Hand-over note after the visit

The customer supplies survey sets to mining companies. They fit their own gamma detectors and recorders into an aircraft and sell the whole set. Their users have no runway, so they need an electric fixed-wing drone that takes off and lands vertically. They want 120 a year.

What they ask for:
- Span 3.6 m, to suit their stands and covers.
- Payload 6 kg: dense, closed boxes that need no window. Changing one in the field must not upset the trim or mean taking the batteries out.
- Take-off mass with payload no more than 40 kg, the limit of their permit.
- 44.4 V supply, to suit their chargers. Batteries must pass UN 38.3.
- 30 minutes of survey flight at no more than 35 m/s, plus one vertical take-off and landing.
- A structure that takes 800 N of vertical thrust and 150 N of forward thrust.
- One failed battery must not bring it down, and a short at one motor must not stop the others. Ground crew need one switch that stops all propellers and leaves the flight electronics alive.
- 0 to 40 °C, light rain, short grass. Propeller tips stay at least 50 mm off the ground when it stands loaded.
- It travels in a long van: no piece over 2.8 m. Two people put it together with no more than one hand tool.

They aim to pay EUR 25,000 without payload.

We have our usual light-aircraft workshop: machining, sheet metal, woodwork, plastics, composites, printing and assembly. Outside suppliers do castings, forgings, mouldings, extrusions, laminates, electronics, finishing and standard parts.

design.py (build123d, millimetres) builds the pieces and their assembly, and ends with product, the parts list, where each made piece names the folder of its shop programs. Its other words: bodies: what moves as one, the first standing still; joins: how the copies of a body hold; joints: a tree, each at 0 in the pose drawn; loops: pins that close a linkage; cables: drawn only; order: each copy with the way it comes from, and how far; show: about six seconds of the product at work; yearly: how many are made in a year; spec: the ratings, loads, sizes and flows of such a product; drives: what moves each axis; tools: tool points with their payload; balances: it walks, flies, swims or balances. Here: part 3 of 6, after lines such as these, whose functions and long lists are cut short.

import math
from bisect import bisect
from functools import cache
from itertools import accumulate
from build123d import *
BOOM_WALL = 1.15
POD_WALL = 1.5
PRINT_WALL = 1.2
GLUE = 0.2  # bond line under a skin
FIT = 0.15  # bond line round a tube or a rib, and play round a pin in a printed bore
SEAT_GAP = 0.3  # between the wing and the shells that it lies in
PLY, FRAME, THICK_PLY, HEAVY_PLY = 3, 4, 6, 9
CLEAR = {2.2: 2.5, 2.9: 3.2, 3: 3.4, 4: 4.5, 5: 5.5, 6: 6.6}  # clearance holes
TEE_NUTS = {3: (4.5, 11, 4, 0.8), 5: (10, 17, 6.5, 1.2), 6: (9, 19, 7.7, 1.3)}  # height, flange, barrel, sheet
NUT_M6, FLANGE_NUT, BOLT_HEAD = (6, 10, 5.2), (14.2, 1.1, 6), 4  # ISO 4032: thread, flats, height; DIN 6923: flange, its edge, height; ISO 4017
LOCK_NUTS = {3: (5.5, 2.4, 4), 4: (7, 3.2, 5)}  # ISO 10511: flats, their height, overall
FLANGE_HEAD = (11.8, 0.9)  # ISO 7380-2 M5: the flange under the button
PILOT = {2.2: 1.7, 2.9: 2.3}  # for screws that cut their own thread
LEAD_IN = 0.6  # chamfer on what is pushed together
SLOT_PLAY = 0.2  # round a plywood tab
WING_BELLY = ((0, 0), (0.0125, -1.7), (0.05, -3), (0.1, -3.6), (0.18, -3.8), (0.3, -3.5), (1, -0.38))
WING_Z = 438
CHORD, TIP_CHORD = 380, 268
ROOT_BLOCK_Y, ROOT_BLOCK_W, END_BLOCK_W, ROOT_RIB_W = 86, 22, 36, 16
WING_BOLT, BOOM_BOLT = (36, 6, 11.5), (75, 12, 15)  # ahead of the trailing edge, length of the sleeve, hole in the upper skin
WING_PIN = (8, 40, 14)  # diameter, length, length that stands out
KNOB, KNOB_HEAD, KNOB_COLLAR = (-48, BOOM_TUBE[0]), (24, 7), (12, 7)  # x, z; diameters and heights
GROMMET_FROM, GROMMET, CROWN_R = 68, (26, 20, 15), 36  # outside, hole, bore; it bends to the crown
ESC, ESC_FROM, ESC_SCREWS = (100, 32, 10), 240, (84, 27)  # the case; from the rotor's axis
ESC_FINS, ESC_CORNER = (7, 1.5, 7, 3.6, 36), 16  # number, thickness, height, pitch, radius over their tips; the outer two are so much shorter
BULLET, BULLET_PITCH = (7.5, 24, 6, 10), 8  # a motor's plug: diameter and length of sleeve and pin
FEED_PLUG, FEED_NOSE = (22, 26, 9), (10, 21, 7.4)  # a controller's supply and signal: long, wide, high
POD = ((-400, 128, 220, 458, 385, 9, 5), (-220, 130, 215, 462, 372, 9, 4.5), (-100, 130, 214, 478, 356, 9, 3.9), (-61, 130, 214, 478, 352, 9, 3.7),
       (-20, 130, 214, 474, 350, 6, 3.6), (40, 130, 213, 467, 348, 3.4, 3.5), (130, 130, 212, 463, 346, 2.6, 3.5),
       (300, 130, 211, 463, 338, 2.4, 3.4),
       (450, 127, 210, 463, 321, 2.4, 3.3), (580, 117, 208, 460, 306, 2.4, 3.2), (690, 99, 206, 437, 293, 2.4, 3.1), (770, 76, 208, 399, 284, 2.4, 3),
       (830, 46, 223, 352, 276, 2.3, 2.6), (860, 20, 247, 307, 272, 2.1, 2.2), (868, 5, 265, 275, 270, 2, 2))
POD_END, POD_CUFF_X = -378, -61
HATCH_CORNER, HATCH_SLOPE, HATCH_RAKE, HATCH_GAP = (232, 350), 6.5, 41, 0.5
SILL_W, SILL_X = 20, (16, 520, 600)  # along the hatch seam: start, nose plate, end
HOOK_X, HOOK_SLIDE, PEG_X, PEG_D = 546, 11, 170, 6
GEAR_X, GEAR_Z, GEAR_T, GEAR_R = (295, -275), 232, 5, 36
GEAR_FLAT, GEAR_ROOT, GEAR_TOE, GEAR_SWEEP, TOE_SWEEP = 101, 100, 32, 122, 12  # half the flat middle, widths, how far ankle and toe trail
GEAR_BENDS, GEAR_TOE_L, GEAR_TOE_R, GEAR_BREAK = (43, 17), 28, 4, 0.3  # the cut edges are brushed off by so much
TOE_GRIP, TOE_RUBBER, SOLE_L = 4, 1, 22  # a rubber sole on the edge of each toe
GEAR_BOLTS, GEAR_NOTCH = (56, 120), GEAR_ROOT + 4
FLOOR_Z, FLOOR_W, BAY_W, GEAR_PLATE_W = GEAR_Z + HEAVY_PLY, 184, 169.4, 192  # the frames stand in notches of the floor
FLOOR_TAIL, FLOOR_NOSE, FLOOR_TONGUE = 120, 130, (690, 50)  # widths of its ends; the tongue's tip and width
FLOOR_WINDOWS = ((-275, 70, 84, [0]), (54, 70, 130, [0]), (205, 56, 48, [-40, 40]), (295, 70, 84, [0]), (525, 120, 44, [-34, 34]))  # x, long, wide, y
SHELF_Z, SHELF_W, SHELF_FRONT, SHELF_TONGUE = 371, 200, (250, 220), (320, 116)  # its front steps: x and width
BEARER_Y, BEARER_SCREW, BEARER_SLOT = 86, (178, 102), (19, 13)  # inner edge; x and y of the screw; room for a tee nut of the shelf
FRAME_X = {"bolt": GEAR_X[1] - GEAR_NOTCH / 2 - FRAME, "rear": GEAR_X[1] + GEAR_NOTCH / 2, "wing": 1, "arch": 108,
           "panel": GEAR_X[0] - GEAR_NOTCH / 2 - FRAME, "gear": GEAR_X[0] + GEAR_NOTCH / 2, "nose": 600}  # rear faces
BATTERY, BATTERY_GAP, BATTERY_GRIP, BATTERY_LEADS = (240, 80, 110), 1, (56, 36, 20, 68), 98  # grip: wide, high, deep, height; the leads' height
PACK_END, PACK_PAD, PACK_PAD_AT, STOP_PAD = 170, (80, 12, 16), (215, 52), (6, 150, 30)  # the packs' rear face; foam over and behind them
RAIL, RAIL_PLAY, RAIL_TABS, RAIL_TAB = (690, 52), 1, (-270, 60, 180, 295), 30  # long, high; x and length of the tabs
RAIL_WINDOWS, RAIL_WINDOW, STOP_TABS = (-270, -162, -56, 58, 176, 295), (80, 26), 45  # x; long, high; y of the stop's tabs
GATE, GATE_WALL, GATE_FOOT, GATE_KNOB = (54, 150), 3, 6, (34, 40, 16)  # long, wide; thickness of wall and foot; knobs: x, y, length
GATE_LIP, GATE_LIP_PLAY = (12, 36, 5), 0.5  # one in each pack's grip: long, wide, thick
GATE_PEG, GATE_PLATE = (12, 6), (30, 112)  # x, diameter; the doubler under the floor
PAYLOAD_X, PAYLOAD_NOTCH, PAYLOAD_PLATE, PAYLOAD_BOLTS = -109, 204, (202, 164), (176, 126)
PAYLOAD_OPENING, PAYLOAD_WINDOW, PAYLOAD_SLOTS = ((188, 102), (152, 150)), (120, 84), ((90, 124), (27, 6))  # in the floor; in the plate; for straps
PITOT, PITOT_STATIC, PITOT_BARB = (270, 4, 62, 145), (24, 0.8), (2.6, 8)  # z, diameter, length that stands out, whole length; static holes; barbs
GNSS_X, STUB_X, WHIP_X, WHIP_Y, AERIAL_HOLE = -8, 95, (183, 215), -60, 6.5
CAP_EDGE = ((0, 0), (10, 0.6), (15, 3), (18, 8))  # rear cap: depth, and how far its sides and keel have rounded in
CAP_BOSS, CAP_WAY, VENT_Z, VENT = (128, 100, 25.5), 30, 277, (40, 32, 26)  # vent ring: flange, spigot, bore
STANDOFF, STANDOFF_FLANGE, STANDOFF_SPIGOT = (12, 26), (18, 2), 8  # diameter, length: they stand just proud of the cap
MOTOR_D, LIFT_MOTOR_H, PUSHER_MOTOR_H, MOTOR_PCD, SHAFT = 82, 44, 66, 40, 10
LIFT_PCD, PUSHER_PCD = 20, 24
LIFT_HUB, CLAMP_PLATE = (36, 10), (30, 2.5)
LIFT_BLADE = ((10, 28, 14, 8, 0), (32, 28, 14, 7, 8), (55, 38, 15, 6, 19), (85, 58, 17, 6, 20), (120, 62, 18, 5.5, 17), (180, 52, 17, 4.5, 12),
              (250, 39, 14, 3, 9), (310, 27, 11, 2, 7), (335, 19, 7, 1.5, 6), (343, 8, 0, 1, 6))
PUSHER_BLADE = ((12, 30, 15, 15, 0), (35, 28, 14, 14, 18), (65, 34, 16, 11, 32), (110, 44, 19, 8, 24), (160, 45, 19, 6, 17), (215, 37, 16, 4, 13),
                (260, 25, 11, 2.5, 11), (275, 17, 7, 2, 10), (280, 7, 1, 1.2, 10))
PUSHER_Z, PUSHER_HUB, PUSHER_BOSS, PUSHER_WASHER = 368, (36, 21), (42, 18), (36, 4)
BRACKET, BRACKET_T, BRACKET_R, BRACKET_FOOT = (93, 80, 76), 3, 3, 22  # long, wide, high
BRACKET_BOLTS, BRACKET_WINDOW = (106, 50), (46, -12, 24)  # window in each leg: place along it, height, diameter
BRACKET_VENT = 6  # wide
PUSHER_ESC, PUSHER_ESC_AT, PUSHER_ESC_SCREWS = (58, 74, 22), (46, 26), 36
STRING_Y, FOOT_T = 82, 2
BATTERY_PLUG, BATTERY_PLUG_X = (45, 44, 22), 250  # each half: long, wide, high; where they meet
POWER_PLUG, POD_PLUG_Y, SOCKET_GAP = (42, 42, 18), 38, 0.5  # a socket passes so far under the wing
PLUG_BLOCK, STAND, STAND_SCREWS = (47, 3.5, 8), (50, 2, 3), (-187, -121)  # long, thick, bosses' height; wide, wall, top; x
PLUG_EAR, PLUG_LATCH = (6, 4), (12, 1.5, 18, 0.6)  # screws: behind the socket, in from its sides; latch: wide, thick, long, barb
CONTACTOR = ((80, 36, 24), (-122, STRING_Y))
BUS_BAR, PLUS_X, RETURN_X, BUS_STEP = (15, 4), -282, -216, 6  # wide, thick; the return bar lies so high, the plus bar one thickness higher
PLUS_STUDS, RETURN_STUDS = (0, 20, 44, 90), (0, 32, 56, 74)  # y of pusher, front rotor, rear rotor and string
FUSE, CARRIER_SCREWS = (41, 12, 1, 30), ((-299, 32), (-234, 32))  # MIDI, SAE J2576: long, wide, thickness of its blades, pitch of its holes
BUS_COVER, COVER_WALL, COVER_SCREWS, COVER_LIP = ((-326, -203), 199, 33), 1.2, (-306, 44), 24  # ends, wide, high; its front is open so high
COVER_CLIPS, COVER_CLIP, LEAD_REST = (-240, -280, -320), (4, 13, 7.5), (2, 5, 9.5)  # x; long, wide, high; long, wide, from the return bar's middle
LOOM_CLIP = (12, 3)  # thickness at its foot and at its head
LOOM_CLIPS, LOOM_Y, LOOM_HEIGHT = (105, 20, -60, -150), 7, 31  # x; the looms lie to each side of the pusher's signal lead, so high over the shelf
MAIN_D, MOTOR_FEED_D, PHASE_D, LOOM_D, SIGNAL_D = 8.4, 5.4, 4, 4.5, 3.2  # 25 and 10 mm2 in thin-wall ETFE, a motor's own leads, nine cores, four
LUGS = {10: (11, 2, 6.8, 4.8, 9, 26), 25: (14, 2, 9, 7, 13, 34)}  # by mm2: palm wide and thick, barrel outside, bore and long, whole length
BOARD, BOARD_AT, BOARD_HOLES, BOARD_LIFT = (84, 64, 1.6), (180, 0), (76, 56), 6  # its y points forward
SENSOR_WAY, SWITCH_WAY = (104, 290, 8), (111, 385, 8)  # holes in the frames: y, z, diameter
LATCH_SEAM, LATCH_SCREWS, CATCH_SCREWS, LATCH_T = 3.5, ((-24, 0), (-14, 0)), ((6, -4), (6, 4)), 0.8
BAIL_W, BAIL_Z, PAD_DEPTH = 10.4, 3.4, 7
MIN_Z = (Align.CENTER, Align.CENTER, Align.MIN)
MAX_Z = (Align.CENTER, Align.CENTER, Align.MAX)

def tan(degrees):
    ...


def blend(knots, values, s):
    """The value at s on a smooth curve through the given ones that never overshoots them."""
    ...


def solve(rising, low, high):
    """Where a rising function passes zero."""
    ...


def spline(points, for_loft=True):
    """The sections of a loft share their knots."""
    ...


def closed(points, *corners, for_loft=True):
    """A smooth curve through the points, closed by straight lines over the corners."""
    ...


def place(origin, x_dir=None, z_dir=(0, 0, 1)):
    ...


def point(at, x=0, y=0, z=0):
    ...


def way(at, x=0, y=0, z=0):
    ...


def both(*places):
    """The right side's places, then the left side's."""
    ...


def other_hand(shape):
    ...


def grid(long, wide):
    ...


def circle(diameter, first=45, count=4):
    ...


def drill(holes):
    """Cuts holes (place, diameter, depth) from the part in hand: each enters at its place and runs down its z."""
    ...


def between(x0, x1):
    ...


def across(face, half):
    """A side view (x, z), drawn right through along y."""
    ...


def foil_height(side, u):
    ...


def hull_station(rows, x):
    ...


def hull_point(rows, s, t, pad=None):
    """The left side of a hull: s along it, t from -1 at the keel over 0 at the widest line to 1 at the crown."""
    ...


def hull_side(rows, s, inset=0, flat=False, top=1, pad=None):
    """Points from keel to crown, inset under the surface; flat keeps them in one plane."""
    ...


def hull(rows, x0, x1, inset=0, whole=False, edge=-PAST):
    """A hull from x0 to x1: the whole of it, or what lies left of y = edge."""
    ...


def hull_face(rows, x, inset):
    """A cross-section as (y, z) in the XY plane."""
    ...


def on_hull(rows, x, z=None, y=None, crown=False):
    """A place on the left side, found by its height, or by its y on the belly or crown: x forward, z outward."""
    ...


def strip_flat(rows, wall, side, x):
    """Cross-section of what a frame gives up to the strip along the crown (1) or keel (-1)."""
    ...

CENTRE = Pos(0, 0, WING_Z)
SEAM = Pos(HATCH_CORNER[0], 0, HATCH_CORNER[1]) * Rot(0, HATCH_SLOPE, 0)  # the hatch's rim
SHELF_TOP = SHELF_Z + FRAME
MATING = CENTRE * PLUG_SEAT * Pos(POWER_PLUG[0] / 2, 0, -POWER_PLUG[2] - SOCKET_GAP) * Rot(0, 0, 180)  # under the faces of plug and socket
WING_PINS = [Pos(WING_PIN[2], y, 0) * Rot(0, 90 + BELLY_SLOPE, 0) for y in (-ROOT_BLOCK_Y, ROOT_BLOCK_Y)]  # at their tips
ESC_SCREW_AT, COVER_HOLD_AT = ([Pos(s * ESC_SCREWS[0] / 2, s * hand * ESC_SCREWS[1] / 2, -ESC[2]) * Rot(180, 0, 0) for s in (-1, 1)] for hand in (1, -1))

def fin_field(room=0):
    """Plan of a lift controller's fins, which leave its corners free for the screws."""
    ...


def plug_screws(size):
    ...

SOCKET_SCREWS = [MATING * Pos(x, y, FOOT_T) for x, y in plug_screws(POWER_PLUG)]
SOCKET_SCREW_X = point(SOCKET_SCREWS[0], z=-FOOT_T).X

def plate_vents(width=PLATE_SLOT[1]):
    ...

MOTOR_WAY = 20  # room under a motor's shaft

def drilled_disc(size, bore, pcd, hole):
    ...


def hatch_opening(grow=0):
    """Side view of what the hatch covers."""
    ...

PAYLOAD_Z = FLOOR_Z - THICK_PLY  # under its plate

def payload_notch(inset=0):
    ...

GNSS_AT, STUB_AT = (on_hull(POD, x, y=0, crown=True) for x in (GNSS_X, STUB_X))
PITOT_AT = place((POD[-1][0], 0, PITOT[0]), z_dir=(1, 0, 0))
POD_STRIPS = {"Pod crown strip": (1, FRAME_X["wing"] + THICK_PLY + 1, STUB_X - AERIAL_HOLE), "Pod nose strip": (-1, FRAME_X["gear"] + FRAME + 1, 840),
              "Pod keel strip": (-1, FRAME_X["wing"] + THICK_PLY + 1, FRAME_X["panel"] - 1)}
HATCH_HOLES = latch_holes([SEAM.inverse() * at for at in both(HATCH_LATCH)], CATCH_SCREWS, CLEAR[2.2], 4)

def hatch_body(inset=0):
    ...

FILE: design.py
def make_hatch():
    with BuildPart() as hatch:
        add(hatch_body())
        add(SEAM.inverse() * across(hatch_opening(-HATCH_GAP), 200), mode=Mode.INTERSECT)
        add(hatch_body(POD_WALL), mode=Mode.SUBTRACT)
        drill(HATCH_HOLES)
    return hatch.part


def sill_edge(x, z):
    """Half the width inside the pod's skin, at a place along the hatch seam."""
    p = point(SEAM, x, 0, z)
    at = on_hull(POD, p.X, z=p.Z)
    return at.position.Y - (POD_WALL + GLUE) / way(at, z=1).Y


def horseshoe(z):
    """A rim inside the seam, closed by a plate at the nose"""
    start, plate, end = SILL_X
    with BuildSketch() as rim:
        for x0, x1, width, mode in ((start, end, 0, Mode.ADD), (start - 5, plate, SILL_W, Mode.SUBTRACT)):
            side = [Vector(x := x0 + (x1 - x0) * math.sin(k * math.pi / 40 * 0.8) / math.sin(math.pi / 2 * 0.8), sill_edge(x, z) - width)
                    for k in range(21)]
            twin = [Vector(p.X, -p.Y) for p in side[::-1]]
            add(Face(Wire([spline(side), Edge.make_line(side[-1], twin[0]), spline(twin), Edge.make_line(twin[-1], side[0])])), mode=mode)
    return rim.sketch


PEGS = [(PEG_X, s * (sill_edge(PEG_X, 0) - SILL_W / 2)) for s in (-1, 1)]


def make_sill():
    with BuildPart() as sill:
        with BuildSketch():
            add(horseshoe(0))
            with Locations(*[(x + HOOK_SLIDE / 2, y) for x, y in PEGS]):
                SlotCenterToCenter(HOOK_SLIDE + 1, PEG_D + 0.4, mode=Mode.SUBTRACT)
            with Locations((HOOK_X - 0.3, 0)):
                Rectangle(HOOK_SLIDE + 11, 21, align=(Align.MIN, Align.CENTER), mode=Mode.SUBTRACT)
        extrude(amount=-PLY)
    return sill.part


def make_hatch_rim():
    with BuildPart() as rim:
        with BuildSketch():
            add(horseshoe(PLY))
            with Locations(*PEGS):
                Circle(PEG_D / 2 + 0.05, mode=Mode.SUBTRACT)
        extrude(amount=PLY)
    return rim.part


def make_hatch_hook():
    """Slides back under the sill's nose plate"""
    with BuildPart() as hook:
        with BuildSketch(Plane.XZ):
            Polygon((0, 0), (0, -PLY - 0.4), (-6, -PLY - 0.4), (-9, -PLY - 1.8), (-9, -PLY - 4), (6, -PLY - 4), (10, 0), align=None)
        extrude(amount=10, both=True)
    return hook.part


PITOT_BLOCK = SEAM * Pos(SILL_X[2] - 11, 0, -PLY)


def make_pitot_block():
    with BuildPart() as block:
        Box(20, 14, 15, align=MAX_Z)
        drill([(PITOT_BLOCK.inverse() * PITOT_AT, PITOT[1] + 0.2, 80)])
    return block.part


def screw_pad(long, wide, screws):
    """Glued behind a skin, for the screws of a latch or catch"""
    with BuildPart() as pad:
        Box(long, wide, PAD_DEPTH, align=MAX_Z)
        with Locations(*screws):
            Hole(PILOT[2.2] / 2)
    return pad.part


def make_latch_pad():
    return screw_pad(22, 20, [(x - sum(x for x, _ in LATCH_SCREWS) / 2, y) for x, y in LATCH_SCREWS])


def make_catch_pad():
    return screw_pad(10, 18, [(0, y) for _, y in CATCH_SCREWS])


def wing_underside(x):
    return WING_Z + CHORD * foil_height(WING_BELLY, -x / CHORD)


def sill_underside(x):
    return HATCH_CORNER[1] - (x - HATCH_CORNER[0]) * tan(HATCH_SLOPE) - PLY - 0.1


def pod_frame(x, top, windows, thickness=FRAME, holes=(), posts=None):
    """A plywood frame with its rear face at x, with windows (width, bottom, top) and holes (y, z, diameter)"""
    with BuildPart() as frame:
        with BuildSketch(Plane.YZ):
            add(hull_face(POD, x + thickness * (x > 0), POD_WALL + GLUE))
            if any(side < 0 and x0 < x < x1 for side, x0, x1 in POD_STRIPS.values()):
                add(strip_flat(POD, POD_WALL, -1, x), mode=Mode.SUBTRACT)
            with Locations((0, top)):
                Rectangle(400, 200, align=(Align.CENTER, Align.MIN), mode=Mode.SUBTRACT)
            if posts:
                with Locations((0, top - 20)):
                    Rectangle(posts[0], posts[1] - top + 20, align=(Align.CENTER, Align.MIN))
            for width, bottom, head in windows:
                with Locations((0, bottom)):
                    Rectangle(width, head - bottom, align=(Align.CENTER, Align.MIN), mode=Mode.SUBTRACT)
            for y, z, diameter in holes:
                with Locations((y, z)):
                    Circle(diameter / 2, mode=Mode.SUBTRACT)
        extrude(amount=thickness)
    return frame.part


def mortise(width, z, play=SLOT_PLAY):
    """The window for a tab of the floor or the shelf."""
    return width + 2 * SLOT_PLAY, z, z + FRAME + play


BAY, OPEN_BAY = (BAY_W, FLOOR_Z, SHELF_Z + 1), (BAY_W, FLOOR_Z, 500)  # the shelf lies on the steps at both sides
FLOOR_TOP = FLOOR_Z + FRAME

BRACKET_HOLES = [(y, PUSHER_Z + z) for y, z in grid(*BRACKET_BOLTS)]
SENSOR_HOLES = [(s * SENSOR_WAY[0], *SENSOR_WAY[1:]) for s in (-1, 1)]


def make_firewall():
    holes = [(0, PUSHER_Z, CAP_WAY), (0, VENT_Z, VENT[1]), (-70, 280, 66), (70, 280, 66),
             *((y, z, STANDOFF_SPIGOT + SLOT_PLAY) for y, z in BRACKET_HOLES)]
    return pod_frame(POD_END, wing_underside(POD_END + THICK_PLY) - SEAT_GAP, [mortise(FLOOR_TONGUE[1], FLOOR_Z, 2 * SLOT_PLAY)], THICK_PLY, holes)


def make_bolt_frame():
    """The pusher's leads pass through its upper window."""
    windows = [mortise(FLOOR_TAIL, FLOOR_Z), (BAY_W - 20, FLOOR_TOP + 20, SHELF_Z - 20), mortise(FLOOR_TONGUE[1], SHELF_Z),
               (FLOOR_TAIL, SHELF_TOP + 8, 417)]
    return pod_frame(x := FRAME_X["bolt"], wing_underside(x + FRAME) - SEAT_GAP, windows)


def make_rear_frame():
    return pod_frame(x := FRAME_X["rear"], wing_underside(x + FRAME) - SEAT_GAP, [BAY, (SHELF_W, SHELF_Z, 500)])


def make_wing_frame():
    pins = [point(CENTRE * at, z=FRAME_X["wing"] + THICK_PLY / 2 - WING_PIN[2]) for at in WING_PINS]
    return pod_frame(FRAME_X["wing"], 500, [BAY, (SHELF_W, SHELF_Z, 414)], THICK_PLY,
                     [(0, 459, 10), SWITCH_WAY, *((p.Y, p.Z, WING_PIN[0] + 0.4) for p in pins)])


def make_arch_frame():
    return pod_frame(FRAME_X["arch"], 500, [BAY, (SHELF_W, SHELF_Z - THICK_PLY, 410), (110, 409, 436)])


def make_panel_frame():
    """Its two posts carry the bearers of the shelf."""
    return pod_frame(x := FRAME_X["panel"], sill_underside(x + FRAME), [OPEN_BAY], holes=SENSOR_HOLES, posts=(SHELF_FRONT[1], SHELF_Z - THICK_PLY))


def make_gear_frame():
    return pod_frame(x := FRAME_X["gear"], sill_underside(x + FRAME), [OPEN_BAY], holes=SENSOR_HOLES)


def make_nose_frame():
    return pod_frame(x := FRAME_X["nose"], sill_underside(x + FRAME), [(FLOOR_NOSE + 2 * SLOT_PLAY, FLOOR_Z, 500)])


def stepped(*steps):
    """The corners of a symmetric plate from (x, width) along one side."""
    return [*((x, -width / 2) for x, width in steps), *((x, width / 2) for x, width in steps[::-1])]


PACK_Y = (BATTERY[1] + BATTERY_GAP) / 2
RAIL_Y = PACK_Y + BATTERY[1] / 2 + RAIL_PLAY + PLY / 2
BAY_END, STOP_X, GATE_X = FRAME_X["bolt"] + FRAME, PACK_END - STOP_PAD[0] - THICK_PLY, PACK_END + BATTERY[0]
GATE_KNOBS, GATE_PEGS = ([(x, s * GATE_KNOB[1]) for s in (-1, 1)] for x in (GATE_KNOB[0], GATE_PEG[0]))
PAYLOAD_HOLES = [(PAYLOAD_X + x, y) for x, y in grid(*PAYLOAD_BOLTS)]


def make_floor():
    """Carries the packs, and is open over the payload's plate. Notches and slots set the frames, the rails and the packs' stop"""
    wall, nose, (tip, tongue) = POD_END + THICK_PLY, FRAME_X["nose"], FLOOR_TONGUE
    with BuildPart() as floor:
        with BuildSketch():
            Polygon(*stepped((POD_END, tongue), (wall, tongue), (wall, FLOOR_TAIL), (BAY_END, FLOOR_TAIL), (BAY_END, FLOOR_W), (nose - 150, FLOOR_W),
                             (nose, FLOOR_NOSE + 14), (nose, FLOOR_NOSE), (nose + FRAME, FLOOR_NOSE), (nose + 30, tongue), (tip, tongue)), align=None)
            for name in list(FRAME_X)[1:-1]:
                thickness = THICK_PLY if name == "wing" else FRAME
                with Locations(*[(FRAME_X[name] + thickness / 2, s * FLOOR_W / 2) for s in (-1, 1)]):
                    Rectangle(thickness + SLOT_PLAY, FLOOR_W - BAY_W + SLOT_PLAY, mode=Mode.SUBTRACT)
            with Locations(*[(x, s * RAIL_Y) for x in RAIL_TABS for s in (-1, 1)]):
                Rectangle(RAIL_TAB + SLOT_PLAY, PLY + SLOT_PLAY, mode=Mode.SUBTRACT)
            with Locations(*[(STOP_X + THICK_PLY / 2, s * STOP_TABS) for s in (-1, 1)]):
                Rectangle(THICK_PLY + SLOT_PLAY, RAIL_TAB + SLOT_PLAY, mode=Mode.SUBTRACT)
            with Locations((PAYLOAD_X, 0)):
                for size in PAYLOAD_OPENING:
                    RectangleRounded(*size, 4, mode=Mode.SUBTRACT)
            with Locations((GATE_X, 0)):
                for places, diameter in ((GATE_KNOBS, TEE_NUTS[6][2] + 0.5), (GATE_PEGS, GATE_PEG[1] + 0.3)):
                    with Locations(*places):
                        Circle(diameter / 2, mode=Mode.SUBTRACT)
            with Locations(*PAYLOAD_HOLES):
                Circle(TEE_NUTS[5][2] / 2, mode=Mode.SUBTRACT)
            with Locations(*[(x + dx, dy) for x in GEAR_X for dx, dy in grid(*GEAR_BOLTS)]):
                Circle(9, mode=Mode.SUBTRACT)
            for x, long, wide, ys in FLOOR_WINDOWS:
                with Locations(*[(x, y) for y in ys]):
                    RectangleRounded(long, wide, 14, mode=Mode.SUBTRACT)
        extrude(amount=FRAME)
    return floor.part


def make_battery_rail():
    """Guides the packs past the frames, and stiffens the floor beside the payload's opening"""
    (long, high), x0 = RAIL, BAY_END
    with BuildPart() as rail:
        with BuildSketch(Plane.XZ):
            Polygon((x0, 0), (x0 + long, 0), (x0 + long, high - 12), (x0 + long - 12, high), (x0, high), align=None)
            with Locations(*[(x, 0) for x in RAIL_TABS]):
                Rectangle(RAIL_TAB, 2 * (FRAME - SLOT_PLAY))
            with Locations(*[(x, high / 2) for x in RAIL_WINDOWS]):
                SlotOverall(*RAIL_WINDOW, mode=Mode.SUBTRACT)
        extrude(amount=PLY / 2, both=True)
    return rail.part


def make_battery_stop():
    """Stands between the rails, on two tabs in the floor"""
    with BuildPart() as stop:
        with BuildSketch(Plane.YZ):
            Rectangle(2 * RAIL_Y - PLY - SLOT_PLAY, STOP_PAD[2] + 6, align=(Align.CENTER, Align.MIN))
            with Locations((-STOP_TABS, 0), (STOP_TABS, 0)):
                Rectangle(RAIL_TAB, 2 * (FRAME - SLOT_PLAY))
        extrude(amount=THICK_PLY)
    return stop.part


def make_battery_gate():
    """Shuts both packs in, and holds each down by a lip in its grip. Its pegs take their push into the floor, and the knobs their lift;
    the ribs leave room for fingers round the knobs"""
    (long, wide), (_, tall, _, grip) = GATE, BATTERY_GRIP
    high = grip - tall / 2 + GATE_LIP_PLAY + GATE_LIP[2]
    with BuildPart() as gate:
        Box(long, wide, GATE_FOOT, align=(Align.MIN, Align.CENTER, Align.MIN))
        Box(GATE_WALL, wide, high, align=(Align.MIN, Align.CENTER, Align.MIN))
        with BuildSketch(*[Plane.XZ.offset(k * (wide - GATE_WALL) / 2) for k in (-1, 0, 1)]):
            Polygon((0, 0), (long, 0), (long, GATE_FOOT), (GATE_WALL, high), (0, high), align=None)
        extrude(amount=GATE_WALL / 2, both=True)
        with Locations((0, -PACK_Y, high), (0, PACK_Y, high)):
            Box(*GATE_LIP, align=(Align.MAX, Align.CENTER, Align.MAX))
        chamfer(gate.edges().group_by(Axis.X)[0], LEAD_IN)
        with Locations(*GATE_PEGS):
            Cylinder(GATE_PEG[1] / 2, FRAME - SLOT_PLAY, align=MAX_Z)
        chamfer(gate.edges().group_by(Axis.Z)[0], LEAD_IN)
        drill([(Pos(x, y, GATE_FOOT), CLEAR[6], GATE_FOOT) for x, y in GATE_KNOBS])
    return gate.part


def make_gate_plate():
    """Under the floor, so that the gate's tee nuts end below the packs' way"""
    with BuildPart() as plate:
        with BuildSketch():
            with Locations((GATE_KNOB[0], 0)):
                RectangleRounded(*GATE_PLATE, 4)
            with Locations(*GATE_KNOBS):
                Circle(TEE_NUTS[6][2] / 2, mode=Mode.SUBTRACT)
        extrude(amount=-THICK_PLY)
    return plate.part


def make_payload_plate():
    """The payload is strapped to it on the bench. The barrels of four tee nuts locate it under the floor"""
    places, slot = PAYLOAD_SLOTS
    with BuildPart() as plate:
        with BuildSketch():
            RectangleRounded(*PAYLOAD_PLATE, 6)
            RectangleRounded(*PAYLOAD_WINDOW, 20, mode=Mode.SUBTRACT)
            with Locations(*grid(*places)):
                SlotOverall(*slot, mode=Mode.SUBTRACT)
            with Locations(*grid(*PAYLOAD_BOLTS)):
                Circle(TEE_NUTS[5][2] / 2 + 0.25, mode=Mode.SUBTRACT)
        extrude(amount=THICK_PLY)
    return plate.part


def make_payload_cover():
    """Fills the notch in the belly, and comes off with the payload's plate"""
    x0, x1 = PAYLOAD_X - PAYLOAD_NOTCH / 2, PAYLOAD_X + PAYLOAD_NOTCH / 2
    with BuildPart() as cover:
        add(hull(POD, x0 - 10, x1 + 10, whole=True) & across(payload_notch(0.5), 200))
        add(hull(POD, x0 - 10, x1 + 10, PRINT_WALL, whole=True) & across(payload_notch(2.5), 200), mode=Mode.SUBTRACT)
        add(hull(POD, x0 - 10, x1 + 10, PRINT_WALL, whole=True) & between(x0 + 8, x1 - 8), mode=Mode.SUBTRACT)
        drill([(Pos(x, y, PAYLOAD_Z), FLANGE_HEAD[0] + 1.2, 30) for x, y in PAYLOAD_HOLES])
    return cover.part


def make_gear_plate():
    with BuildPart() as plate:
        with BuildSketch():
            Rectangle(GEAR_NOTCH - SLOT_PLAY, GEAR_PLATE_W)
            with Locations(*grid(*GEAR_BOLTS)):
                Circle(TEE_NUTS[5][2] / 2, mode=Mode.SUBTRACT)
            RectangleRounded(64, 84, 20, mode=Mode.SUBTRACT)
        extrude(amount=HEAVY_PLY)
    return plate.part


def make_bolt_plate():
    """Lies against the wing's underside between firewall and bolt frame, with the wing bolts' tee nuts"""
    x0, x1 = POD_END + THICK_PLY + CHORD + 0.5, FRAME_X["bolt"] + CHORD - 0.05
    with BuildPart() as plate:
        with BuildSketch():
            with Locations(((x0 + x1) / 2, 0)):
                Rectangle(x1 - x0, 2 * ROOT_BLOCK_Y + 66)
            with Locations((WING_BOLT[0], -ROOT_BLOCK_Y), (WING_BOLT[0], ROOT_BLOCK_Y)):
                Circle(TEE_NUTS[6][2] / 2, mode=Mode.SUBTRACT)
        extrude(amount=-HEAVY_PLY)
    return plate.part


def foot_screws(size):
    return [(s * (size[0] / 2 + 5), 0) for s in (-1, 1)]


SHELF = Pos(0, 0, SHELF_TOP)
CONTACTORS, STANDS = both(SHELF * Pos(*CONTACTOR[1])), both(SHELF * Pos(0, POD_PLUG_Y))
BATTERY_SOCKETS = both(SHELF * Pos(BATTERY_PLUG_X, STRING_Y))
BOARD_SEAT = SHELF * Pos(*BOARD_AT) * Rot(0, 0, -90)
BOARD_SCREWS = [Pos(point(BOARD_SEAT, x, y)) for x, y in grid(*BOARD_HOLES)]
SHELF_SCREWS = [*(at * Pos(x, y) for places, screws in ((CONTACTORS, foot_screws(CONTACTOR[0])), (BATTERY_SOCKETS, plug_screws(BATTERY_PLUG)))
                  for at in places for x, y in screws), *both(*[SHELF * Pos(x, y) for x, y in CARRIER_SCREWS])]
STAND_SCREW_AT = [at * Pos(x, 0) for at in STANDS for x in STAND_SCREWS]


def make_shelf_bearer():
    """Lies in the rebates of two frames, and takes a screw of the shelf"""
    x0, x1, arch, narrow = FRAME_X["arch"], FRAME_X["panel"] + FRAME, FRAME_X["arch"] + FRAME + SLOT_PLAY, SHELF_W / 2 - SLOT_PLAY
    nut = max((at.position for at in SHELF_SCREWS), key=lambda p: p.Y)
    with BuildPart() as bearer:
        with BuildSketch():
            Polygon((x0, BEARER_Y), (x1, BEARER_Y), (x1, SHELF_FRONT[1] / 2), (arch, SHELF_FRONT[1] / 2), (arch, narrow), (x0, narrow), align=None)
            with Locations(BEARER_SCREW):
                Circle(TEE_NUTS[3][2] / 2, mode=Mode.SUBTRACT)
            with Locations((nut.X + (FRAME + 1) / 2, nut.Y)):
                SlotOverall(*BEARER_SLOT, mode=Mode.SUBTRACT)
        extrude(amount=THICK_PLY / 2, both=True)
    return bearer.part


def make_shelf():
    """Is fitted out on the bench, and slides in through the hatch; a tab and two screws hold it. Its screws go into tee nuts"""
    (front, wide), (tip, tongue), tab = SHELF_FRONT, SHELF_TONGUE, FLOOR_TONGUE[1]
    arch, narrow = FRAME_X["arch"] + FRAME + SLOT_PLAY, SHELF_W - 2 * SLOT_PLAY
    with BuildPart() as shelf:
        with BuildSketch():
            Polygon(*stepped((FRAME_X["bolt"], tab), (BAY_END, tab), (BAY_END, narrow), (arch, narrow), (arch, wide), (front, wide), (front, tongue),
                             (tip, tongue)), align=None)
            with Locations(*[(at.position.X, at.position.Y) for at in SHELF_SCREWS + STAND_SCREW_AT + BOARD_SCREWS]):
                Circle(TEE_NUTS[3][2] / 2, mode=Mode.SUBTRACT)
            with Locations(*[(BEARER_SCREW[0], s * BEARER_SCREW[1]) for s in (-1, 1)]):
                Circle(CLEAR[3] / 2, mode=Mode.SUBTRACT)
            with Locations((-50, -37), (-50, 37)):
                RectangleRounded(104, 48, 14, mode=Mode.SUBTRACT)
            with Locations(BOARD_AT):
                Circle(22, mode=Mode.SUBTRACT)
        extrude(amount=FRAME)
    return shelf.part


def cap_outline(inset, wall):
    """Its top stays nearly level, as a ledge behind the trailing edge."""
    s, top = hull_station(POD, POD_END), wing_underside(POD_END) - SEAT_GAP - wall - inset / 8
    side = hull_side(POD, s, inset + wall, flat=True, top=solve(lambda t: hull_point(POD, s, t).Z - top, 0, 1))
    return closed([Vector(0, -p.Y, p.Z) for p in side[:0:-1]] + [Vector(0, p.Y, p.Z) for p in side])


def make_rear_cap():
    """Closes the pod over the firewall. It carries no load: the pusher's stand-offs pass through its boss."""
    wide, high, depth = CAP_BOSS
    back = CAP_EDGE[-1][0]
    with BuildPart() as cap:
        for wall, mode in ((0, Mode.ADD), (POD_WALL, Mode.SUBTRACT)):
            add(Solid.make_loft([Pos(wall - x, 0, 0) * cap_outline(inset, wall) for x, inset in CAP_EDGE]), mode=mode)
        for wall, mode in ((0, Mode.ADD), (POD_WALL, Mode.SUBTRACT)):
            with BuildSketch(Plane.YZ.offset(wall - depth)):
                with Locations((0, PUSHER_Z)):
                    RectangleRounded(wide - 2 * wall, high - 8 - 2 * wall, 8 - wall)
            extrude(amount=depth - back + 1, taper=-15, mode=mode)
        with BuildSketch(Plane.YZ):
            for places, diameter in ((BRACKET_HOLES, STANDOFF[0] + 1), ([(0, PUSHER_Z)], CAP_WAY), ([(0, VENT_Z)], VENT[1] + 0.2)):
                with Locations(*places):
                    Circle(diameter / 2)
        extrude(amount=-depth, mode=Mode.SUBTRACT)
    return cap.part


def make_standoff():
    """Tapped M5 from both ends. The bracket's bolt and the screw at the firewall each clamp on its metal, and the firewall lies between"""
    (body, long), (flange, thick), spigot = STANDOFF, STANDOFF_FLANGE, STANDOFF_SPIGOT / 2
    with BuildPart() as post:
        with BuildSketch(Plane.XZ):
            Polygon((2.5, -THICK_PLY), (spigot - 0.3, -THICK_PLY), (spigot, 0.3 - THICK_PLY), (spigot, 0), (flange / 2, 0), (flange / 2, thick),
                    (body / 2, thick), (body / 2, long - LEAD_IN), (body / 2 - LEAD_IN, long), (2.5, long), align=None)
        revolve(axis=Axis.Z)
    return post.part


VENT_RIM, VENT_SPIGOT = 3, 6


def make_vent_ring():
    flange, spigot, bore = (d / 2 for d in VENT)
    with BuildPart() as ring:
        with BuildSketch(Plane.XZ):
            Polygon((bore, -VENT_SPIGOT), (spigot - 0.5, -VENT_SPIGOT), (spigot, 0.5 - VENT_SPIGOT), (spigot, 0), (flange, 0), (flange, VENT_RIM - 1),
                    (flange - 1, VENT_RIM), (bore, VENT_RIM), align=None)
        revolve(axis=Axis.Z)
    return ring.part


def gear_leg():
    """The straight length of a leg that brings the toe to the floor."""
    a, b = (math.radians(v) for v in (GEAR_BENDS[0], sum(GEAR_BENDS)))
    return (GEAR_Z - GEAR_T - GEAR_R * (1 - math.cos(b)) - GEAR_TOE_L * math.sin(b) - TOE_RUBBER * (math.sin(b) + math.cos(b))) / math.sin(a)


def gear_joints():
    """Where the first bend, the leg, the second bend and the toe begin."""
    pivot, hip = Pos(0, 0, -GEAR_R), Pos(0, GEAR_FLAT, 0)
    thigh = hip * pivot * Rot(-GEAR_BENDS[0], 0, 0) * pivot.inverse()
    ankle = thigh * Pos(-GEAR_SWEEP, gear_leg(), 0)
    return hip, thigh, ankle, ankle * pivot * Rot(-GEAR_BENDS[1], 0, 0) * pivot.inverse()


def gear_section(at, width):
    with BuildSketch(Plane(at * Plane.XZ.location)) as section:
        Rectangle(width, GEAR_T, align=(Align.CENTER, Align.MIN))
        chamfer(section.vertices(), GEAR_BREAK)
    return section.sketch.face()


def make_gear_bow():
    """One plate, flat under the pod, with a swept and tapered leg to each side; z = 0 is its underside."""
    hip, thigh, ankle, toe = gear_joints()
    with BuildPart() as foot:
        with BuildSketch() as outline:
            Polygon((-GEAR_TOE / 2, 0), (GEAR_TOE / 2, 0), (GEAR_TOE / 2 - TOE_SWEEP, GEAR_TOE_L), (-GEAR_TOE / 2 - TOE_SWEEP, GEAR_TOE_L),
                    align=None)
            fillet(outline.vertices().group_by(Axis.Y)[-1], GEAR_TOE_R)
        extrude(amount=GEAR_T)
        chamfer(foot.edges().filter_by(Plane.XY).filter_by(lambda edge: edge.center().Y > 1), GEAR_BREAK)
    root, bent, shin = gear_section(hip, GEAR_ROOT), gear_section(thigh, GEAR_ROOT), gear_section(ankle, GEAR_TOE)
    with BuildPart() as bow:
        extrude(root, amount=GEAR_FLAT, dir=(0, -1, 0))
        for at, section, angle in zip((hip, ankle), (root, shin), GEAR_BENDS):
            revolve(section, Axis(point(at, z=-GEAR_R), (-1, 0, 0)), angle)
        loft([bent, shin], ruled=True)
        add(toe * foot.part)
        mirror(about=Plane.XZ)
        with Locations(*grid(*GEAR_BOLTS)):
            Cylinder(CLEAR[5] / 2, 3 * GEAR_T, mode=Mode.SUBTRACT)
    return bow.part


def gear_cover(x):
    """Fills the notch in the belly under a gear bow"""
    half, top = GEAR_NOTCH / 2 - 0.5, GEAR_Z - GEAR_T
    with BuildPart() as cover:
        add(hull(POD, x - half - 10, x + half + 10, whole=True) & between(x - half, x + half))
        add(hull(POD, x - half - 10, x + half + 10, PRINT_WALL, whole=True) & between(x - half + 4, x + half - 4), mode=Mode.SUBTRACT)
        split(bisect_by=Plane.XY.offset(top), keep=Keep.BOTTOM)
        drill([(Pos(x + dx, dy, top), 11, 30) for dx, dy in grid(*GEAR_BOLTS)])
    return cover.part


def make_front_gear_cover():
    return gear_cover(GEAR_X[0])


def make_rear_gear_cover():
    return gear_cover(GEAR_X[1])


GNSS = (44, 44, 15)
GNSS_SEAT = Pos(GNSS_X, 0, GNSS_AT.position.Z + 4.5)


def make_gnss_foot():
    with BuildPart() as foot:
        with BuildSketch(Plane(GNSS_SEAT)):
            RectangleRounded(GNSS[0] + 10, GNSS[1] + 4, 6)
            Circle(5, mode=Mode.SUBTRACT)
        extrude(amount=-12)
        add(hull(POD, GNSS_X - 45, GNSS_X + 45, -0.1, whole=True), mode=Mode.SUBTRACT)
    return foot.part


# ---------------------------------------------------------------- Pusher

PUSHER_ESC_HOLES = [place((PUSHER_ESC_AT[0] + dx * PUSHER_ESC_SCREWS / 2, s * BRACKET[1] / 2, PUSHER_ESC_AT[1]), z_dir=(0, s, 0)) for s in (-1, 1)
                    for dx in (-1, 1)]


def bracket_holes():
    face = Pos(BRACKET[0], 0, 0) * Rot(0, 90, 0)
    holes = [(face, MOTOR_WAY), *((face * Pos(x, y), CLEAR[4]) for x, y in circle(MOTOR_PCD)), *((at, CLEAR[3]) for at in PUSHER_ESC_HOLES)]
    holes += [(Pos(BRACKET_T, y, z) * Rot(0, 90, 0), CLEAR[5]) for y, z in grid(*BRACKET_BOLTS)]
    holes += [(at, BRACKET_WINDOW[2]) for at in both(place((BRACKET_WINDOW[0], BRACKET[1] / 2, BRACKET_WINDOW[1]), z_dir=(0, 1, 0)))]
    return [(at, diameter, BRACKET_T + 1) for at, diameter in holes]


def make_pusher_bracket():
    """A top hat of flat bar; x runs aft from its feet. Its face has the same four vents as the motor's base."""
    long, wide, high = BRACKET
    t, leg = BRACKET_T, (wide - BRACKET_T) / 2
    with BuildPart() as bracket:
        with BuildSketch():
            with BuildLine():
                side = [(t / 2, wide / 2 + BRACKET_FOOT), (t / 2, leg), (long - t / 2, leg)]
                FilletPolyline(*side, *[(x, -y) for x, y in side[::-1]], radius=BRACKET_R + t / 2)
            trace(line_width=t)
        extrude(amount=high / 2, both=True)
        drill(bracket_holes())
        extrude(Plane.YZ.offset(long) * plate_vents(BRACKET_VENT), amount=-t, mode=Mode.SUBTRACT)
    return bracket.part


HUB_SOCKET, HUB_SPIGOT, SHAFT_PLAY = 10, 12, 0.05


def make_pusher_hub():
    """Sits on the motor's shaft, and centres the propeller by its own spigot."""
    diameter, length = PUSHER_HUB
    with BuildPart() as hub:
        Cylinder(diameter / 2, length, align=MIN_Z)
        with Locations((0, 0, length)):
            Cylinder((SHAFT - SHAFT_PLAY) / 2, HUB_SPIGOT, align=MIN_Z)
        chamfer(hub.edges().group_by(Axis.Z)[-1], 0.5)
        Cylinder((SHAFT + SHAFT_PLAY) / 2, HUB_SOCKET, align=MIN_Z, mode=Mode.SUBTRACT)
        with Locations(*circle(PUSHER_PCD)):
            Cylinder(CLEAR[4] / 2, length, align=MIN_Z, mode=Mode.SUBTRACT)
    return hub.part


def make_pusher_washer():
    return drilled_disc(PUSHER_WASHER, SHAFT + 0.5, PUSHER_PCD, CLEAR[4])


# ---------------------------------------------------------------- Power distribution

def either_side(ys):
    return sorted({s * y for y in ys for s in (-1, 1)})


PLUS_Y, RETURN_Y = either_side(PLUS_STUDS), either_side(RETURN_STUDS)
RETURN_Z, PLUS_Z, OUT_Z = (BUS_STEP + k * BUS_BAR[1] for k in range(3))  # undersides of the two bars and of the fuses, over the shelf
# One fuse for each motor bridges from the plus bar to a stud of its own: the lift rotors' forward, the pusher's aft
FUSES = [Pos(PLUS_X, y, OUT_Z) * Rot(0, 0, 0 if y else 180) for y in PLUS_Y[1:-1]]
STUDS = [*(Pos(PLUS_X, y, PLUS_Z) for y in PLUS_Y), *(Pos(RETURN_X, y, RETURN_Z) for y in RETURN_Y), *(Pos(point(at, FUSE[3])) for at in FUSES)]
FUSE_LUGS = [at * Pos(FUSE[3], 0, FUSE[2]) for at in FUSES]
RETURN_LUGS = [Pos(RETURN_X, y, PLUS_Z) for y in RETURN_Y[1:-1]]
STRING_LUGS = both(Pos(PLUS_X, PLUS_Y[-1], OUT_Z), Pos(RETURN_X, RETURN_Y[-1], PLUS_Z))


def bus_bar(studs):
    wide, thick = BUS_BAR
    with BuildPart() as bar:
        with BuildSketch():
            RectangleRounded(wide, 2 * studs[-1] + wide, 3)
            with Locations(*[(0, y) for y in studs]):
                Circle(CLEAR[6] / 2, mode=Mode.SUBTRACT)
        extrude(amount=thick)
    return bar.part


def make_bus_bar():
    return bus_bar(PLUS_Y)


def make_return_bar():
    return bus_bar(RETURN_Y)


def make_bus_carrier():
    """Holds the studs by their heads. Each nut clamps lug, fuse and bar against the head, with no plastic in between."""
    boss, x0 = BUS_BAR[0] + 1, PLUS_X - FUSE[3]
    with BuildPart() as carrier:
        with BuildSketch():
            with Locations(((x0 + RETURN_X) / 2, 0)):
                RectangleRounded(RETURN_X - x0 + boss, 2 * PLUS_Y[-2] + boss, 6)
            with Locations((RETURN_X, 0)):
                RectangleRounded(2 * LEAD_REST[2] + LEAD_REST[0] + 2, 2 * PLUS_Y[-2] + boss, 3)
            with Locations((PLUS_X, 0)):
                SlotCenterToCenter(2 * PLUS_Y[-1], boss, rotation=90)
            with Locations((RETURN_X, 0)):
                SlotCenterToCenter(2 * RETURN_Y[-1], boss, rotation=90)
            with Locations(*[(x, s * y) for x, y in CARRIER_SCREWS for s in (-1, 1)]):
                Circle(CLEAR[3] / 2, mode=Mode.SUBTRACT)
        extrude(amount=FOOT_T)
        for at in STUDS:
            with Locations(at):
                Cylinder(boss / 2, at.position.Z, align=MAX_Z)
        with BuildSketch(*[Plane(at) for at in STUDS]):
            RegularPolygon(NUT_M6[1] / 2 + FIT, 6, major_radius=False)
        extrude(amount=-BOLT_HEAD, mode=Mode.SUBTRACT)
        # The fused leads cross the return bar on these rests
        with Locations(*[(RETURN_X + s * LEAD_REST[2], y) for y in PLUS_Y[1:-1] if y for s in (-1, 1)]):
            Box(*LEAD_REST[:2], OUT_Z + FUSE[2] + (LUGS[10][2] - MOTOR_FEED_D) / 2, align=MIN_Z)
        with Locations(*[(at.position.X, at.position.Y) for at in COVER_SCREW_AT]):
            Cylinder(3.5, BUS_COVER[2] - COVER_WALL, align=MIN_Z)
        drill([(at, PILOT[2.9], 12) for at in COVER_SCREW_AT])
    return carrier.part


COVER_SCREW_AT = both(Pos(*COVER_SCREWS, BUS_COVER[2]))


def make_bus_cover():
    """Covers bars, studs and fuses. Its walls part the fused leads from the return bar's nuts; the pusher's leads lie in clips on top."""
    ((x0, x1), wide, high), wall, (clip_l, clip_w, clip_h) = BUS_COVER, COVER_WALL, COVER_CLIP
    with BuildPart() as cover:
        for inset, mode in ((0, Mode.ADD), (wall, Mode.SUBTRACT)):
            with BuildSketch():
                with Locations(((x0 + x1) / 2, 0)):
                    RectangleRounded(x1 - x0 - 2 * inset, wide - 2 * inset, 4 - inset)
            extrude(amount=high - inset, mode=mode)
        with Locations((x1, 0)):
            Box(10, wide - 2 * wall, COVER_LIP, align=MIN_Z, mode=Mode.SUBTRACT)
        with Locations((x0, 0)):
            Box(10, LUGS[10][0], COVER_LIP, align=MIN_Z, mode=Mode.SUBTRACT)
        with Locations(*[(x1 - wall / 2, y + s * (FLANGE_NUT[0] / 2 + wall), high) for y in RETURN_Y for s in (-1, 1)
                         if any(0 < s * (lead - y) < 21 and lead for lead in PLUS_Y)]):
            Box(2 * (x1 - RETURN_X), wall, high - PLUS_Z - 0.5, align=(Align.MAX, Align.CENTER, Align.MAX))
        with BuildSketch(*[Plane.YZ.offset(x) for x in COVER_CLIPS]):
            with Locations((0, high)):
                Rectangle(clip_w, clip_h, align=(Align.CENTER, Align.MIN))
                RectangleRounded(clip_w - 3, MOTOR_FEED_D + 0.4, 1, align=(Align.CENTER, Align.MIN), mode=Mode.SUBTRACT)
                Rectangle(MOTOR_FEED_D - 0.8, clip_h, align=(Align.CENTER, Align.MIN), mode=Mode.SUBTRACT)
        extrude(amount=clip_l / 2, both=True)
        drill([(at, CLEAR[2.9], wall + 1) for at in COVER_SCREW_AT])
    return cover.part


def make_loom_clip():
    """The two looms and the pusher's signal lead snap into it."""
    wide, (foot, head) = 2 * LOOM_Y + LOOM_D + 4, LOOM_CLIP
    with BuildPart() as clip:
        with BuildSketch(Plane.XZ):
            Trapezoid(foot, LOOM_HEIGHT + 4, math.degrees(math.atan2(LOOM_HEIGHT + 4, (foot - head) / 2)), align=(Align.CENTER, Align.MIN))
        extrude(amount=wide / 2, both=True)
        with BuildSketch(Plane.YZ):
            for y, diameter in ((-LOOM_Y, LOOM_D), (0, SIGNAL_D), (LOOM_Y, LOOM_D)):
                with Locations((y, LOOM_HEIGHT)):
                    Circle(diameter / 2 + 0.1)
                    Rectangle(diameter - 0.8, 5, align=(Align.CENTER, Align.MIN))
            with Locations((0, LOOM_HEIGHT / 2 - 2)):
                RectangleRounded(wide - 10, LOOM_HEIGHT - 10, 4)
        extrude(amount=foot, both=True, mode=Mode.SUBTRACT)
    return clip.part


def make_socket_stand():
    """Lifts one of the pod's sockets into line with the wing's plug; the socket's leads come forward through it and turn up."""
    (wide, wall, top), (x0, x1), seat = STAND, STAND_SCREWS, SHELF.inverse() * MATING
    rear, front = seat.position.X, SOCKET_SCREW_X + PLUG_EAR[1]
    with BuildPart() as stand:
        with Locations((rear, 0)):
            Box(front - rear, wide, seat.position.Z + 1, align=(Align.MIN, Align.CENTER, Align.MIN))
        split(bisect_by=Plane(seat), keep=Keep.BOTTOM)
        with Locations((rear, 0, FOOT_T)):
            Box(front - rear, wide - 2 * wall, point(seat, rear - front).Z - top - FOOT_T, align=(Align.MIN, Align.CENTER, Align.MIN),
                mode=Mode.SUBTRACT)
        with Locations(((rear + front) / 2 - 3, 0)):
            Box(front - rear - 22, wide - 16, 100, mode=Mode.SUBTRACT)
        with BuildSketch():
            with Locations(((x0 + x1) / 2, 0)):
                SlotCenterToCenter(x1 - x0, 12)
            with Locations((x0, 0), (x1, 0)):
                Circle(CLEAR[3] / 2, mode=Mode.SUBTRACT)
        extrude(amount=FOOT_T)
        with Locations(*[SHELF.inverse() * at * Pos(0, 0, -FOOT_T) for at in SOCKET_SCREWS]):
            Cylinder(3.5, 10, align=MAX_Z)
        drill([(SHELF.inverse() * at, PILOT[2.9], 11) for at in SOCKET_SCREWS])
    return stand.part


def make_servo_board():
    with BuildPart() as board:
        with BuildSketch():
            Rectangle(*BOARD[:2])
            with Locations(*grid(*BOARD_HOLES)):
                Circle(3.2 / 2, mode=Mode.SUBTRACT)
        extrude(amount=BOARD[2])
    return board.part


# ---------------------------------------------------------------- Bought pieces

BUTTON_HEADS = {3: (5.7, 1.65, 2), 4: (7.6, 2.2, 2.5), 5: (9.5, 2.75, 3), 6: (10.5, 3.3, 4)}  # ISO 7380: diameter, height, key
CAP_HEADS = {3: (5.5, 3, 2.5), 4: (7, 4, 3), 5: (8.5, 5, 4)}  # ISO 4762
PAN_HEADS = {2.2: (4.2, 1.8, 1.5), 2.9: (5.5, 2.4, 2)}


def screw(size, length, head, crown, tip):
    diameter, height, key = head
    with BuildPart() as body:
        with BuildSketch(Plane.XZ):
            Polygon((0, -length), (size / 2 - tip[0], -length), (size / 2, tip[1] - length), (size / 2, 0), (diameter / 2, 0),
                    (diameter / 2, height * crown[1]), (diameter / 2 * crown[0], height), (0, height), align=None)
        revolve(axis=Axis.Z)
        with BuildSketch(Plane.XY.offset(height)):
            RegularPolygon(key / 2, 6, major_radius=False)
        extrude(amount=-height * 0.6, mode=Mode.SUBTRACT)
    return body.part


def make_button_screw(size, length):
    return screw(size, length, BUTTON_HEADS[size], (0.55, 0.3), (0.3, 0.3))


def make_flange_screw(length):
    with BuildPart() as body:
        add(make_button_screw(5, length))
        Cylinder(FLANGE_HEAD[0] / 2, FLANGE_HEAD[1], align=MIN_Z)
    return body.part


def make_cap_screw(size, length):
    return screw(size, length, CAP_HEADS[size], (0.9, 0.9), (0.3, 0.3))


def make_tapping_screw(size, length):
    return screw(size, length, PAN_HEADS[size], (0.65, 0.55), (0.4 * size, 0.8 * size))


def make_hexagon_bolt(length):
    size, flats, _ = NUT_M6
    with BuildPart() as bolt:
        with BuildSketch():
            RegularPolygon(flats / 2, 6, major_radius=False)
        extrude(amount=BOLT_HEAD)
        Cylinder(size / 2, length, align=MAX_Z)
        chamfer(bolt.edges().sort_by(Axis.Z)[0], LEAD_IN)
    return bolt.part


def make_tube(outside, bore, length):
    with BuildPart() as tube:
        with BuildSketch():
            Circle(outside / 2)
            if bore:
                Circle(bore / 2, mode=Mode.SUBTRACT)
        extrude(amount=length)
    return tube.part

def make_joiner(outside, bore, inner, outer):
    """A lead-in is ground on both its ends."""
    with BuildPart() as tube:
        add(make_tube(outside, bore, inner + outer))
        chamfer(tube.edges().filter_by(GeomType.CIRCLE).group_by(SortBy.RADIUS)[-1], LEAD_IN)
    return tube.part


def make_hanging_tube(outside, bore, length):
    with BuildPart() as tube:
        add(Pos(0, 0, -length) * make_tube(outside, bore, length))
    return tube.part


def make_nut(size, flats, height):
    with BuildPart() as nut:
        with BuildSketch():
            RegularPolygon(flats / 2, 6, major_radius=False)
        extrude(amount=height)
        Hole(size / 2)
    return nut.part


def make_flange_nut():
    (size, flats, _), (flange, edge, height) = NUT_M6, FLANGE_NUT
    with BuildPart() as nut:
        add(make_nut(size, flats, height))
        Cylinder(flange / 2, edge, align=MIN_Z)
        Hole(size / 2)
    return nut.part


def make_lock_nut(size):
    flats, height, overall = LOCK_NUTS[size]
    with BuildPart() as nut:
        with BuildSketch():
            RegularPolygon(flats / 2, 6, major_radius=False)
        extrude(amount=height)
        Cylinder(flats / 2 - 0.15, overall, align=MIN_Z)
        Hole(size / 2)
    return nut.part


def make_tee_nut(size):
    """Its prongs lie in the wood and are not drawn"""
    height, flange, barrel, sheet = TEE_NUTS[size]
    with BuildPart() as nut:
        Cylinder(flange / 2, sheet, align=MIN_Z)
        Cylinder(barrel / 2, height - sheet, align=MAX_Z)
        Hole(size / 2)
    return nut.part


KNOB_SCREW = 45


def make_boom_knob():
    with BuildPart() as knob:
        with BuildSketch(Plane.XY.offset(KNOB_COLLAR[1])):
            Circle(KNOB_HEAD[0] / 2)
        extrude(amount=KNOB_HEAD[1])
        fillet(knob.edges().filter_by(GeomType.CIRCLE), 1.5)
        with PolarLocations(KNOB_HEAD[0] / 2 + 0.3, 24):  # the knurl
            Cylinder(0.8, 2 * KNOB_SCREW, mode=Mode.SUBTRACT)
        Cylinder(KNOB_COLLAR[0] / 2, KNOB_COLLAR[1], align=MIN_Z)
        Cylinder(3, KNOB_SCREW, align=MAX_Z)
    return knob.part


def make_knob_screw(length):
    with BuildPart() as knob:
        Cylinder(3, length, align=MAX_Z)
        Cylinder(6, 8, align=MIN_Z)
        with BuildSketch(Plane.XY.offset(8)):
            Circle(14)
            with PolarLocations(17, 6):
                Circle(5.5, mode=Mode.SUBTRACT)
        extrude(amount=9)
    return knob.part


def make_grommet(hole, panel):
    with BuildPart() as grommet:
        with Locations((0, 0, 1), (0, 0, -panel - 1)):
            Cylinder(hole / 2 + 2, 2)
        fillet(grommet.edges(), 0.8)
        Cylinder(hole / 2, panel, align=MAX_Z)
        Hole(hole / 2 - 2)
    return grommet.part


def make_boom_grommet():
    outside, hole, bore = GROMMET
    lip, panel = 1.5, BOOM_WALL + 2 * FIT
    with BuildPart() as grommet:
        for diameter, top, thickness in ((outside, FIT + lip, lip), (hole, FIT, panel), (outside, FIT - panel, lip)):
            with BuildPart() as layer:
                with BuildSketch(Plane.YZ):
                    with Locations((0, -CROWN_R)):
                        Circle(CROWN_R + top)
                        Circle(CROWN_R + top - thickness, mode=Mode.SUBTRACT)
                extrude(amount=outside, both=True)
                Cylinder(diameter / 2, outside, mode=Mode.INTERSECT)
        Hole(bore / 2)
    return grommet.part


def make_toe_sole():
    with BuildPart() as sole:
        with BuildSketch(Plane.YZ):
            with Locations((TOE_RUBBER, GEAR_T / 2)):
                Rectangle(TOE_GRIP + TOE_RUBBER, GEAR_T + 2 * TOE_RUBBER, align=(Align.MAX, Align.CENTER))
            Rectangle(TOE_GRIP, GEAR_T, align=(Align.MAX, Align.MIN), mode=Mode.SUBTRACT)
        extrude(amount=SOLE_L / 2, both=True)
    return sole.part


def make_latch():
    """Drawn shut and in one: base, lever with holes for the driver, and bail"""
    with BuildPart() as latch:
        with Locations((-18, 0, 0)):
            Box(23, 9, 5.5, align=MIN_Z)
        with Locations((-18, 0, LATCH_T)):
            Box(24, 7, 3.7, align=MIN_Z, mode=Mode.SUBTRACT)
        with Locations((-32, 0, 5.5)):
            Box(6, 9, 1, align=MAX_Z)
        with BuildSketch(Plane.XY.offset(BAIL_Z)):
            with Locations((-9, 0)):
                RectangleRounded(21.2, BAIL_W + 3.2, 2)
                Rectangle(18, BAIL_W, mode=Mode.SUBTRACT)
        extrude(amount=0.7, both=True)
        with Locations(*LATCH_SCREWS):
            Hole(CLEAR[2.2] / 2)
            with Locations((0, 0, LATCH_T)):
                Cylinder(2.4, 6, align=MIN_Z, mode=Mode.SUBTRACT)
    return latch.part


def make_catch():
    with BuildPart() as catch:
        with BuildSketch():
            with Locations((4.5, 0)):
                RectangleRounded(11, 14, 2)
            with Locations(*CATCH_SCREWS):
                Circle(CLEAR[2.2] / 2, mode=Mode.SUBTRACT)
        extrude(amount=LATCH_T)
        with BuildSketch(Plane.XZ):
            Polygon((-1, 0), (-0.05, 0), (-0.05, BAIL_Z + 1), (0.8, BAIL_Z + 1.4), (0.8, BAIL_Z + 2.2), (-1, BAIL_Z + 1.8), align=None)
        extrude(amount=BAIL_W / 2 - 0.1, both=True)
    return catch.part


MOTOR_BASE, MOTOR_BEARING, MOTOR_BOSS = 7, (22, SHAFT, 6), 8  # the bearings are 6900


def make_motor_base(height):
    with BuildPart() as base:
        Cylinder(MOTOR_D / 2 - 3, MOTOR_BASE, align=MIN_Z)
        Cylinder(15, height - MOTOR_BOSS - 1, align=MIN_Z)
        extrude(plate_vents(), amount=MOTOR_BASE, mode=Mode.SUBTRACT)
        Hole(MOTOR_BEARING[0] / 2)
        with Locations(*circle(MOTOR_PCD)):
            Hole(2)
    return base.part


def make_motor_windings(height):
    with BuildPart() as stator:  # 24 wound teeth
        with BuildSketch(Plane.XY.offset(MOTOR_BASE + 3)):
            Circle(22)
            with PolarLocations(27.5, 24):
                Rectangle(13.5, 5)
            Circle(15, mode=Mode.SUBTRACT)
        extrude(amount=height - MOTOR_BASE - MOTOR_BOSS - 8)
    return stator.part


def make_motor_bell(height, pilot, pcd, thread):
    radius, shaft, under = MOTOR_D / 2, SHAFT / 2 - 0.02, height - MOTOR_BOSS
    with BuildPart() as bell:
        with BuildSketch(Plane.XZ):
            Polygon((0, 0.5), (shaft, 0.5), (shaft, under), (20, under), (35, under - 4), (35, MOTOR_BASE + 0.5), (radius, MOTOR_BASE + 0.5),
                    (radius, under - 2),
                    (radius - 3, under + 2), (18, height - 3), (18, height), (pilot[0] / 2, height), (pilot[0] / 2, height + pilot[1]),
                    (0, height + pilot[1]), align=None)
        revolve(axis=Axis.Z)
        with BuildSketch(Plane.XY.offset(height)):
            with PolarLocations(28, 6):
                SlotOverall(20, 11, rotation=90)
            with Locations(*circle(pcd)):
                Circle(thread / 2)
        extrude(amount=-MOTOR_BOSS - 4, mode=Mode.SUBTRACT)
    return bell.part


def propeller(blade, hub, bore, pcd, hole, thrust):
    """Two blades along x that turn left about z; thrust is +1 toward +z."""
    sections = []
    for k in range(2 * len(blade) - 1):
        radius, chord, nose, thickness, angle = (blend(range(len(blade)), column, k / 2) for column in zip(*blade))
        ends = (0, nose, 0), (0, nose - chord, 0)
        faces = [Edge.make_bezier(ends[0], (0, nose - chord / 8, s * thickness * 0.8), (0, nose - chord / 2, s * thickness / 2), ends[1])
                 for s in (-1, 1)]
        sections.append(Pos(radius, 0, hub[1] / 2) * Rot(thrust * angle, 0, 0) * Wire(faces))
    with BuildPart() as prop:
        Cylinder(hub[0] / 2, hub[1], align=MIN_Z)
        with PolarLocations(0, 2):
            add(Solid.make_loft(sections))
        Hole(bore / 2)
        with Locations(*circle(pcd)):
            Hole(hole / 2)
    return prop.part


@cache
def make_lift_propeller_ccw():
    return propeller(LIFT_BLADE, LIFT_HUB, 6, LIFT_PCD, CLEAR[3], 1)


def make_lift_propeller_cw():
    return other_hand(make_lift_propeller_ccw())


def make_pusher_propeller():
    return propeller(PUSHER_BLADE, PUSHER_BOSS, SHAFT, PUSHER_PCD, CLEAR[4], -1)


def make_case(size, radius=2):
    with BuildPart() as case:
        with BuildSketch():
            RectangleRounded(*size[:2], radius)
        extrude(amount=size[2])
        chamfer(case.edges().group_by(Axis.Z)[-1], radius / 2)
    return case.part


BULLETS = [place((ESC[0] / 2, k * BULLET_PITCH, -ESC[2] / 2), z_dir=(1, 0, 0)) for k in (-1, 0, 1)]
FEED_AT = place((-ESC[0] / 2, 0, -ESC[2] / 2), z_dir=(-1, 0, 0))


def make_lift_controller():
    """Hangs fins down, their tips on an arc like the keel's; three sockets in one end take the motor's plugs, one in the other the feed's"""
    count, thick, high, pitch, radius = ESC_FINS
    with BuildPart() as case:
        with BuildSketch(Plane.XY.offset(-ESC[2])):
            with GridLocations(0, pitch, 1, count):
                Rectangle(ESC[0], thick)
            add(fin_field(0.1), mode=Mode.INTERSECT)
        extrude(amount=-high)
        with Locations((0, 0, radius - ESC[2] - high)):
            Cylinder(radius, 2 * ESC[0], rotation=(0, 90, 0), mode=Mode.INTERSECT)
        Box(*ESC, align=MAX_Z)
        drill([*((at, CLEAR[2.9], ESC[2]) for at in ESC_SCREW_AT + COVER_HOLD_AT), *((at, BULLET[2], BULLET[3] + 0.5) for at in BULLETS)])
        with BuildSketch(Plane(FEED_AT)):
            Polygon(*keyed(*FEED_NOSE[1:]), align=None)
        extrude(amount=-FEED_NOSE[0] - 0.5, mode=Mode.SUBTRACT)
    return case.part


def make_feed_plug():
    with BuildPart() as plug:  # its sprung contacts are drawn as a tight nose
        with BuildSketch():
            Polygon(*keyed(FEED_NOSE[1] + 0.03, FEED_NOSE[2] + 0.03), align=None)
        extrude(amount=-FEED_NOSE[0])
        chamfer(plug.edges().group_by(Axis.Z)[0], LEAD_IN)
        with BuildSketch():
            RectangleRounded(*FEED_PLUG[1:], 2)
        extrude(amount=FEED_PLUG[0])
    return plug.part


def make_motor_plug():
    """Soldered on at the keel's window: a motor's leads go in bare, through the grommet and between tube and shell"""
    sleeve, long, pin, reach = BULLET
    with BuildPart() as plug:  # its slit pin is drawn sprung open
        Cylinder(pin / 2 + 0.015, reach, align=MAX_Z)
        chamfer(plug.edges().sort_by(Axis.Z)[0], LEAD_IN)
        Cylinder(sleeve / 2, long, align=MIN_Z)
    return plug.part


def make_pusher_controller():
    with BuildPart() as case:
        with Locations((PUSHER_ESC_AT[0], 0, PUSHER_ESC_AT[1])):
            Box(PUSHER_ESC[0], PUSHER_ESC[1] - 0.1, PUSHER_ESC[2])
            with Locations(*[(-8, y, PUSHER_ESC[2] / 2 + 8) for y in (-16, 0, 16)]):  # capacitors
                Cylinder(9, 40, rotation=(0, 90, 0))
        for at in PUSHER_ESC_HOLES:
            with Locations(at):
                Cylinder(1.5, BRACKET_T + 7, align=MAX_Z, mode=Mode.SUBTRACT)
    return case.part
